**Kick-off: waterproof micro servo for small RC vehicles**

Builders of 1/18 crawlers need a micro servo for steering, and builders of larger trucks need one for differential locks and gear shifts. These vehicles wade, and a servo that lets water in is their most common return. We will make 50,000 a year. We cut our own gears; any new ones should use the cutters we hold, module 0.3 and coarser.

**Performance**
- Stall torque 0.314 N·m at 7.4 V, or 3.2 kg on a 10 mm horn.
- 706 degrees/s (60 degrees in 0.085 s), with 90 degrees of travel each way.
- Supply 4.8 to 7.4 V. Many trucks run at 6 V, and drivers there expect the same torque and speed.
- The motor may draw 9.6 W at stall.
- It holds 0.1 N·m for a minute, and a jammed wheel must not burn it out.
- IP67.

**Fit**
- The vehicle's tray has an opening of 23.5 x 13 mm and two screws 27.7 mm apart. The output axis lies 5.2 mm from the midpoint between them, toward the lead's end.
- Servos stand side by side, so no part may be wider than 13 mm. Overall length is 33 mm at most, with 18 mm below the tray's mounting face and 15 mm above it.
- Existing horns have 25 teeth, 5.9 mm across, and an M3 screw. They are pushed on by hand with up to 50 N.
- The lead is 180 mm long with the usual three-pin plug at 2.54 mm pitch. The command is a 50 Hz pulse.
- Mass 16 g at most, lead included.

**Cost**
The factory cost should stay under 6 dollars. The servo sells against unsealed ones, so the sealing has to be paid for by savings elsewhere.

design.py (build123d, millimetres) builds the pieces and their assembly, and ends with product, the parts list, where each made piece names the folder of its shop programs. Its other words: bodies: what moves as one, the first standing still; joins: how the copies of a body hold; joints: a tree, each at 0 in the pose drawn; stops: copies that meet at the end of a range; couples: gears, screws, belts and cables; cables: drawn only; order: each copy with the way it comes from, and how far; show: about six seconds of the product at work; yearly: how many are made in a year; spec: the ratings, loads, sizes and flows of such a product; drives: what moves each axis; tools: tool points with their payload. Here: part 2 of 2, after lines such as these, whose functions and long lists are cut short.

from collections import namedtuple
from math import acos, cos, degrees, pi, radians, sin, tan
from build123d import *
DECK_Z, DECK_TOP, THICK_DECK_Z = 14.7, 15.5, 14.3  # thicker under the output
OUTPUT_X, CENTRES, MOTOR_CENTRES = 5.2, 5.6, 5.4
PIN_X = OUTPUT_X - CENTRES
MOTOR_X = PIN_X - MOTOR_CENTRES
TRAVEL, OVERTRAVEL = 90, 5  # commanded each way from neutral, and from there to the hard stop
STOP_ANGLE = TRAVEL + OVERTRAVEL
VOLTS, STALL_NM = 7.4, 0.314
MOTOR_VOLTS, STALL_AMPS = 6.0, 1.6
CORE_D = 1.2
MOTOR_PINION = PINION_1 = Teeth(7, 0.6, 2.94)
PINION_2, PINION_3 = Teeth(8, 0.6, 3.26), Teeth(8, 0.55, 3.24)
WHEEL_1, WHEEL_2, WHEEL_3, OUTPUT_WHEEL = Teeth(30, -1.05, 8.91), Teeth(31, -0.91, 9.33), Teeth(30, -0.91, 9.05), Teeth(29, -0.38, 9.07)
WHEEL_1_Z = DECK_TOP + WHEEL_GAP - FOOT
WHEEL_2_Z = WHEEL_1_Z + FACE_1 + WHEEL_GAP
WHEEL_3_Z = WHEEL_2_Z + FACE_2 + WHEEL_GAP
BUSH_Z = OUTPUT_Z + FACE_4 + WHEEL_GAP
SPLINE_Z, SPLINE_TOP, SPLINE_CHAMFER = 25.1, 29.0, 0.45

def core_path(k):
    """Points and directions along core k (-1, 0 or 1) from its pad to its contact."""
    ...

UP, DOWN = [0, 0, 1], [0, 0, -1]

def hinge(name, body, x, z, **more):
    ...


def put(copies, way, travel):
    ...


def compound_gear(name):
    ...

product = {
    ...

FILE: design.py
    "joins": [
        ["Motor-1", "Middle case-1", "glue"], ["Potentiometer-1", "Middle case-1", "glue"],
        ["Gear pin-1", "Top case-1", "press"],  # a light push fit; it is captive between two blind sockets
        ["Board-1", "Motor end cap-1", "solder"], ["Board-1", "Potentiometer-1", "solder"], ["Board-1", "Lead end-1", "solder"],
        ["Grommet-1", "Lead end-1", "glue"], ["Grommet-1", "Bottom cover-1", "glue"],
        ["Motor pinion-1", "Motor rotor-1", "press"],
        *[[f"{name} wheel-1", f"{name} pinion-1", "press"] for name in ("First", "Second", "Third")],  # the splines carry the torque
        ["Spindle-1", "Output gear-1", "press"], ["Stop pin-1", "Output gear-1", "press"],
        ["Upper bush-1", "Top case-1", "press"], ["Lower bush-1", "Middle case-1", "press"],
    ],
    "joints": [
        hinge("output", "output", OUTPUT_X, BUSH_Z, range=[-TRAVEL, TRAVEL]),
        hinge("third gear", "third gear", PIN_X, WHEEL_3_Z),
        hinge("second gear", "second gear", OUTPUT_X, WHEEL_2_Z),  # it runs on the spindle, which turns with the output
        hinge("first gear", "first gear", PIN_X, WHEEL_1_Z),
        hinge("rotor", "rotor", MOTOR_X, DECK_Z),
    ],
    # The stops lie beyond the commanded range; at stall the pin's flat bears 64 N on 1.2 mm2 of a shoulder.
    "stops": [{"joint": "output", "at": end, "between": ["Stop pin-1", "Top case-1"]} for end in (-STOP_ANGLE, STOP_ANGLE)],
    "couples": [
        {"follows": "third gear", "drive": "output", "ratio": -OUTPUT_WHEEL.count / PINION_3.count, "between": ["Third pinion-1", "Output gear-1"]},
        {"follows": "second gear", "drive": "third gear", "ratio": -WHEEL_3.count / PINION_2.count, "between": ["Second pinion-1", "Third wheel-1"]},
        {"follows": "first gear", "drive": "second gear", "ratio": -WHEEL_2.count / PINION_1.count, "between": ["First pinion-1", "Second wheel-1"]},
        {"follows": "rotor", "drive": "first gear", "ratio": -WHEEL_1.count / MOTOR_PINION.count, "between": ["Motor pinion-1", "First wheel-1"]},
    ],
    "drives": [{"joint": "output", "by": ["Motor-1", "Motor rotor-1"], "rated": 0.1, "peak": STALL_NM, "speed": 706, "brake": False}],
    "tools": [{"on": "Output gear-1", "at": [OUTPUT_X, 0, SPLINE_TOP], "payload_kg": 3.2}],
    # Supply: 4.8 to 7.4 V from the receiver, 1.6 A at stall, by the lead's middle core to J1 and the H-bridge Q1 to Q4 (12 A MOSFETs).
    # Logic: 3.3 V, 10 mA, from the regulator U2 for the controller U1 and the potentiometer.
    # Motor: its two tags are soldered into the board at the drains of the bridge; U1 switches one diagonal at a time, Q5 and Q6 the high sides.
    # Duty: U1 reads the supply through R6 and R7, and above 6 V shortens its pulses so that the motor's mean stays at 6 V.
    # Stall: U1 reckons the winding's heat from duty and speed, and after 2 s of stall holds the motor under 0.8 W until it has cooled.
    # Potentiometer: its three legs are soldered into the board, the wiper to an analogue input of U1.
    # Command: 50 Hz pulses by the third core, through R1 to U1. There is no brake, fan or stop button.
    "cables": [{"d": CORE_D, "finish": "black rubber", "through": core_path(k)} for k in (-1, 0, 1)],
    # It is built up on the top case, which lies on its roof.
    "order": [
        {"put": ["Top case-1"]},
        put(["Output O-ring-1"], DOWN, 11), put(["Upper bush-1"], DOWN, 11), put(["Gear pin-1"], DOWN, 11),
        {"group": "output", "steps": [{"put": ["Output gear-1"]}, put(["Stop pin-1"], [1, 0, 0], 4), put(["Spindle-1"], DOWN, 4)]},
        put(["@output"], DOWN, 16),
        compound_gear("Third"), put(["@third gear"], DOWN, 12),
        compound_gear("Second"), put(["@second gear"], DOWN, 10),
        compound_gear("First"), put(["@first gear"], DOWN, 8),
        {"group": "middle", "steps": [{"put": ["Middle case-1"]}, put(["Lower bush-1"], UP, 3), put(["Gasket-1"], DOWN, 3), put(["Gasket-2"], UP, 3)]},
        put(["@middle"], DOWN, 7),
        {"group": "motor", "steps": [{"put": ["Motor-1", "Motor end cap-1", "Motor rotor-1"]}, put(["Motor pinion-1"], UP, 3)]},
        put(["@motor"], DOWN, 16),
        put(["Potentiometer-1", "Potentiometer shaft-1"], DOWN, 12),
        put(["Board-1"], DOWN, 4),
        {"group": "lead", "steps": [{"put": ["Lead end-1"]}, put(["Grommet-1"], [-1, 0, 0], 7)]},
        put(["@lead"], DOWN, 5),
        put(["Plug-1"], UP, 5),  # it comes on the lead
        put(["Bottom cover-1"], DOWN, 5),
        # Each screw goes in with its O-ring under its head, so that no thread turns in a seated ring.
        *[step for k in range(1, 5) for step in ({"group": f"screw {k}", "steps": [{"put": [f"Case screw-{k}"]}, put([f"Screw O-ring-{k}"], UP, 19)]},
                                            put([f"@screw {k}"], DOWN, 21))],
    ],
    "show": [{"move": {"output": angle}, "seconds": seconds} for angle, seconds in ((45, 0.8), (-45, 1.1), (TRAVEL, 1.4), (-TRAVEL, 1.7), (0, 1.0))],
    "spec": {"grams": 14.0, "volts": VOLTS, "watts": round(MOTOR_VOLTS * STALL_AMPS, 1), "ip": 67, "mates": [["Output gear-1", "M3"]],
             "loads": [{"joint": "output", "newton_metres": STALL_NM}]},
}
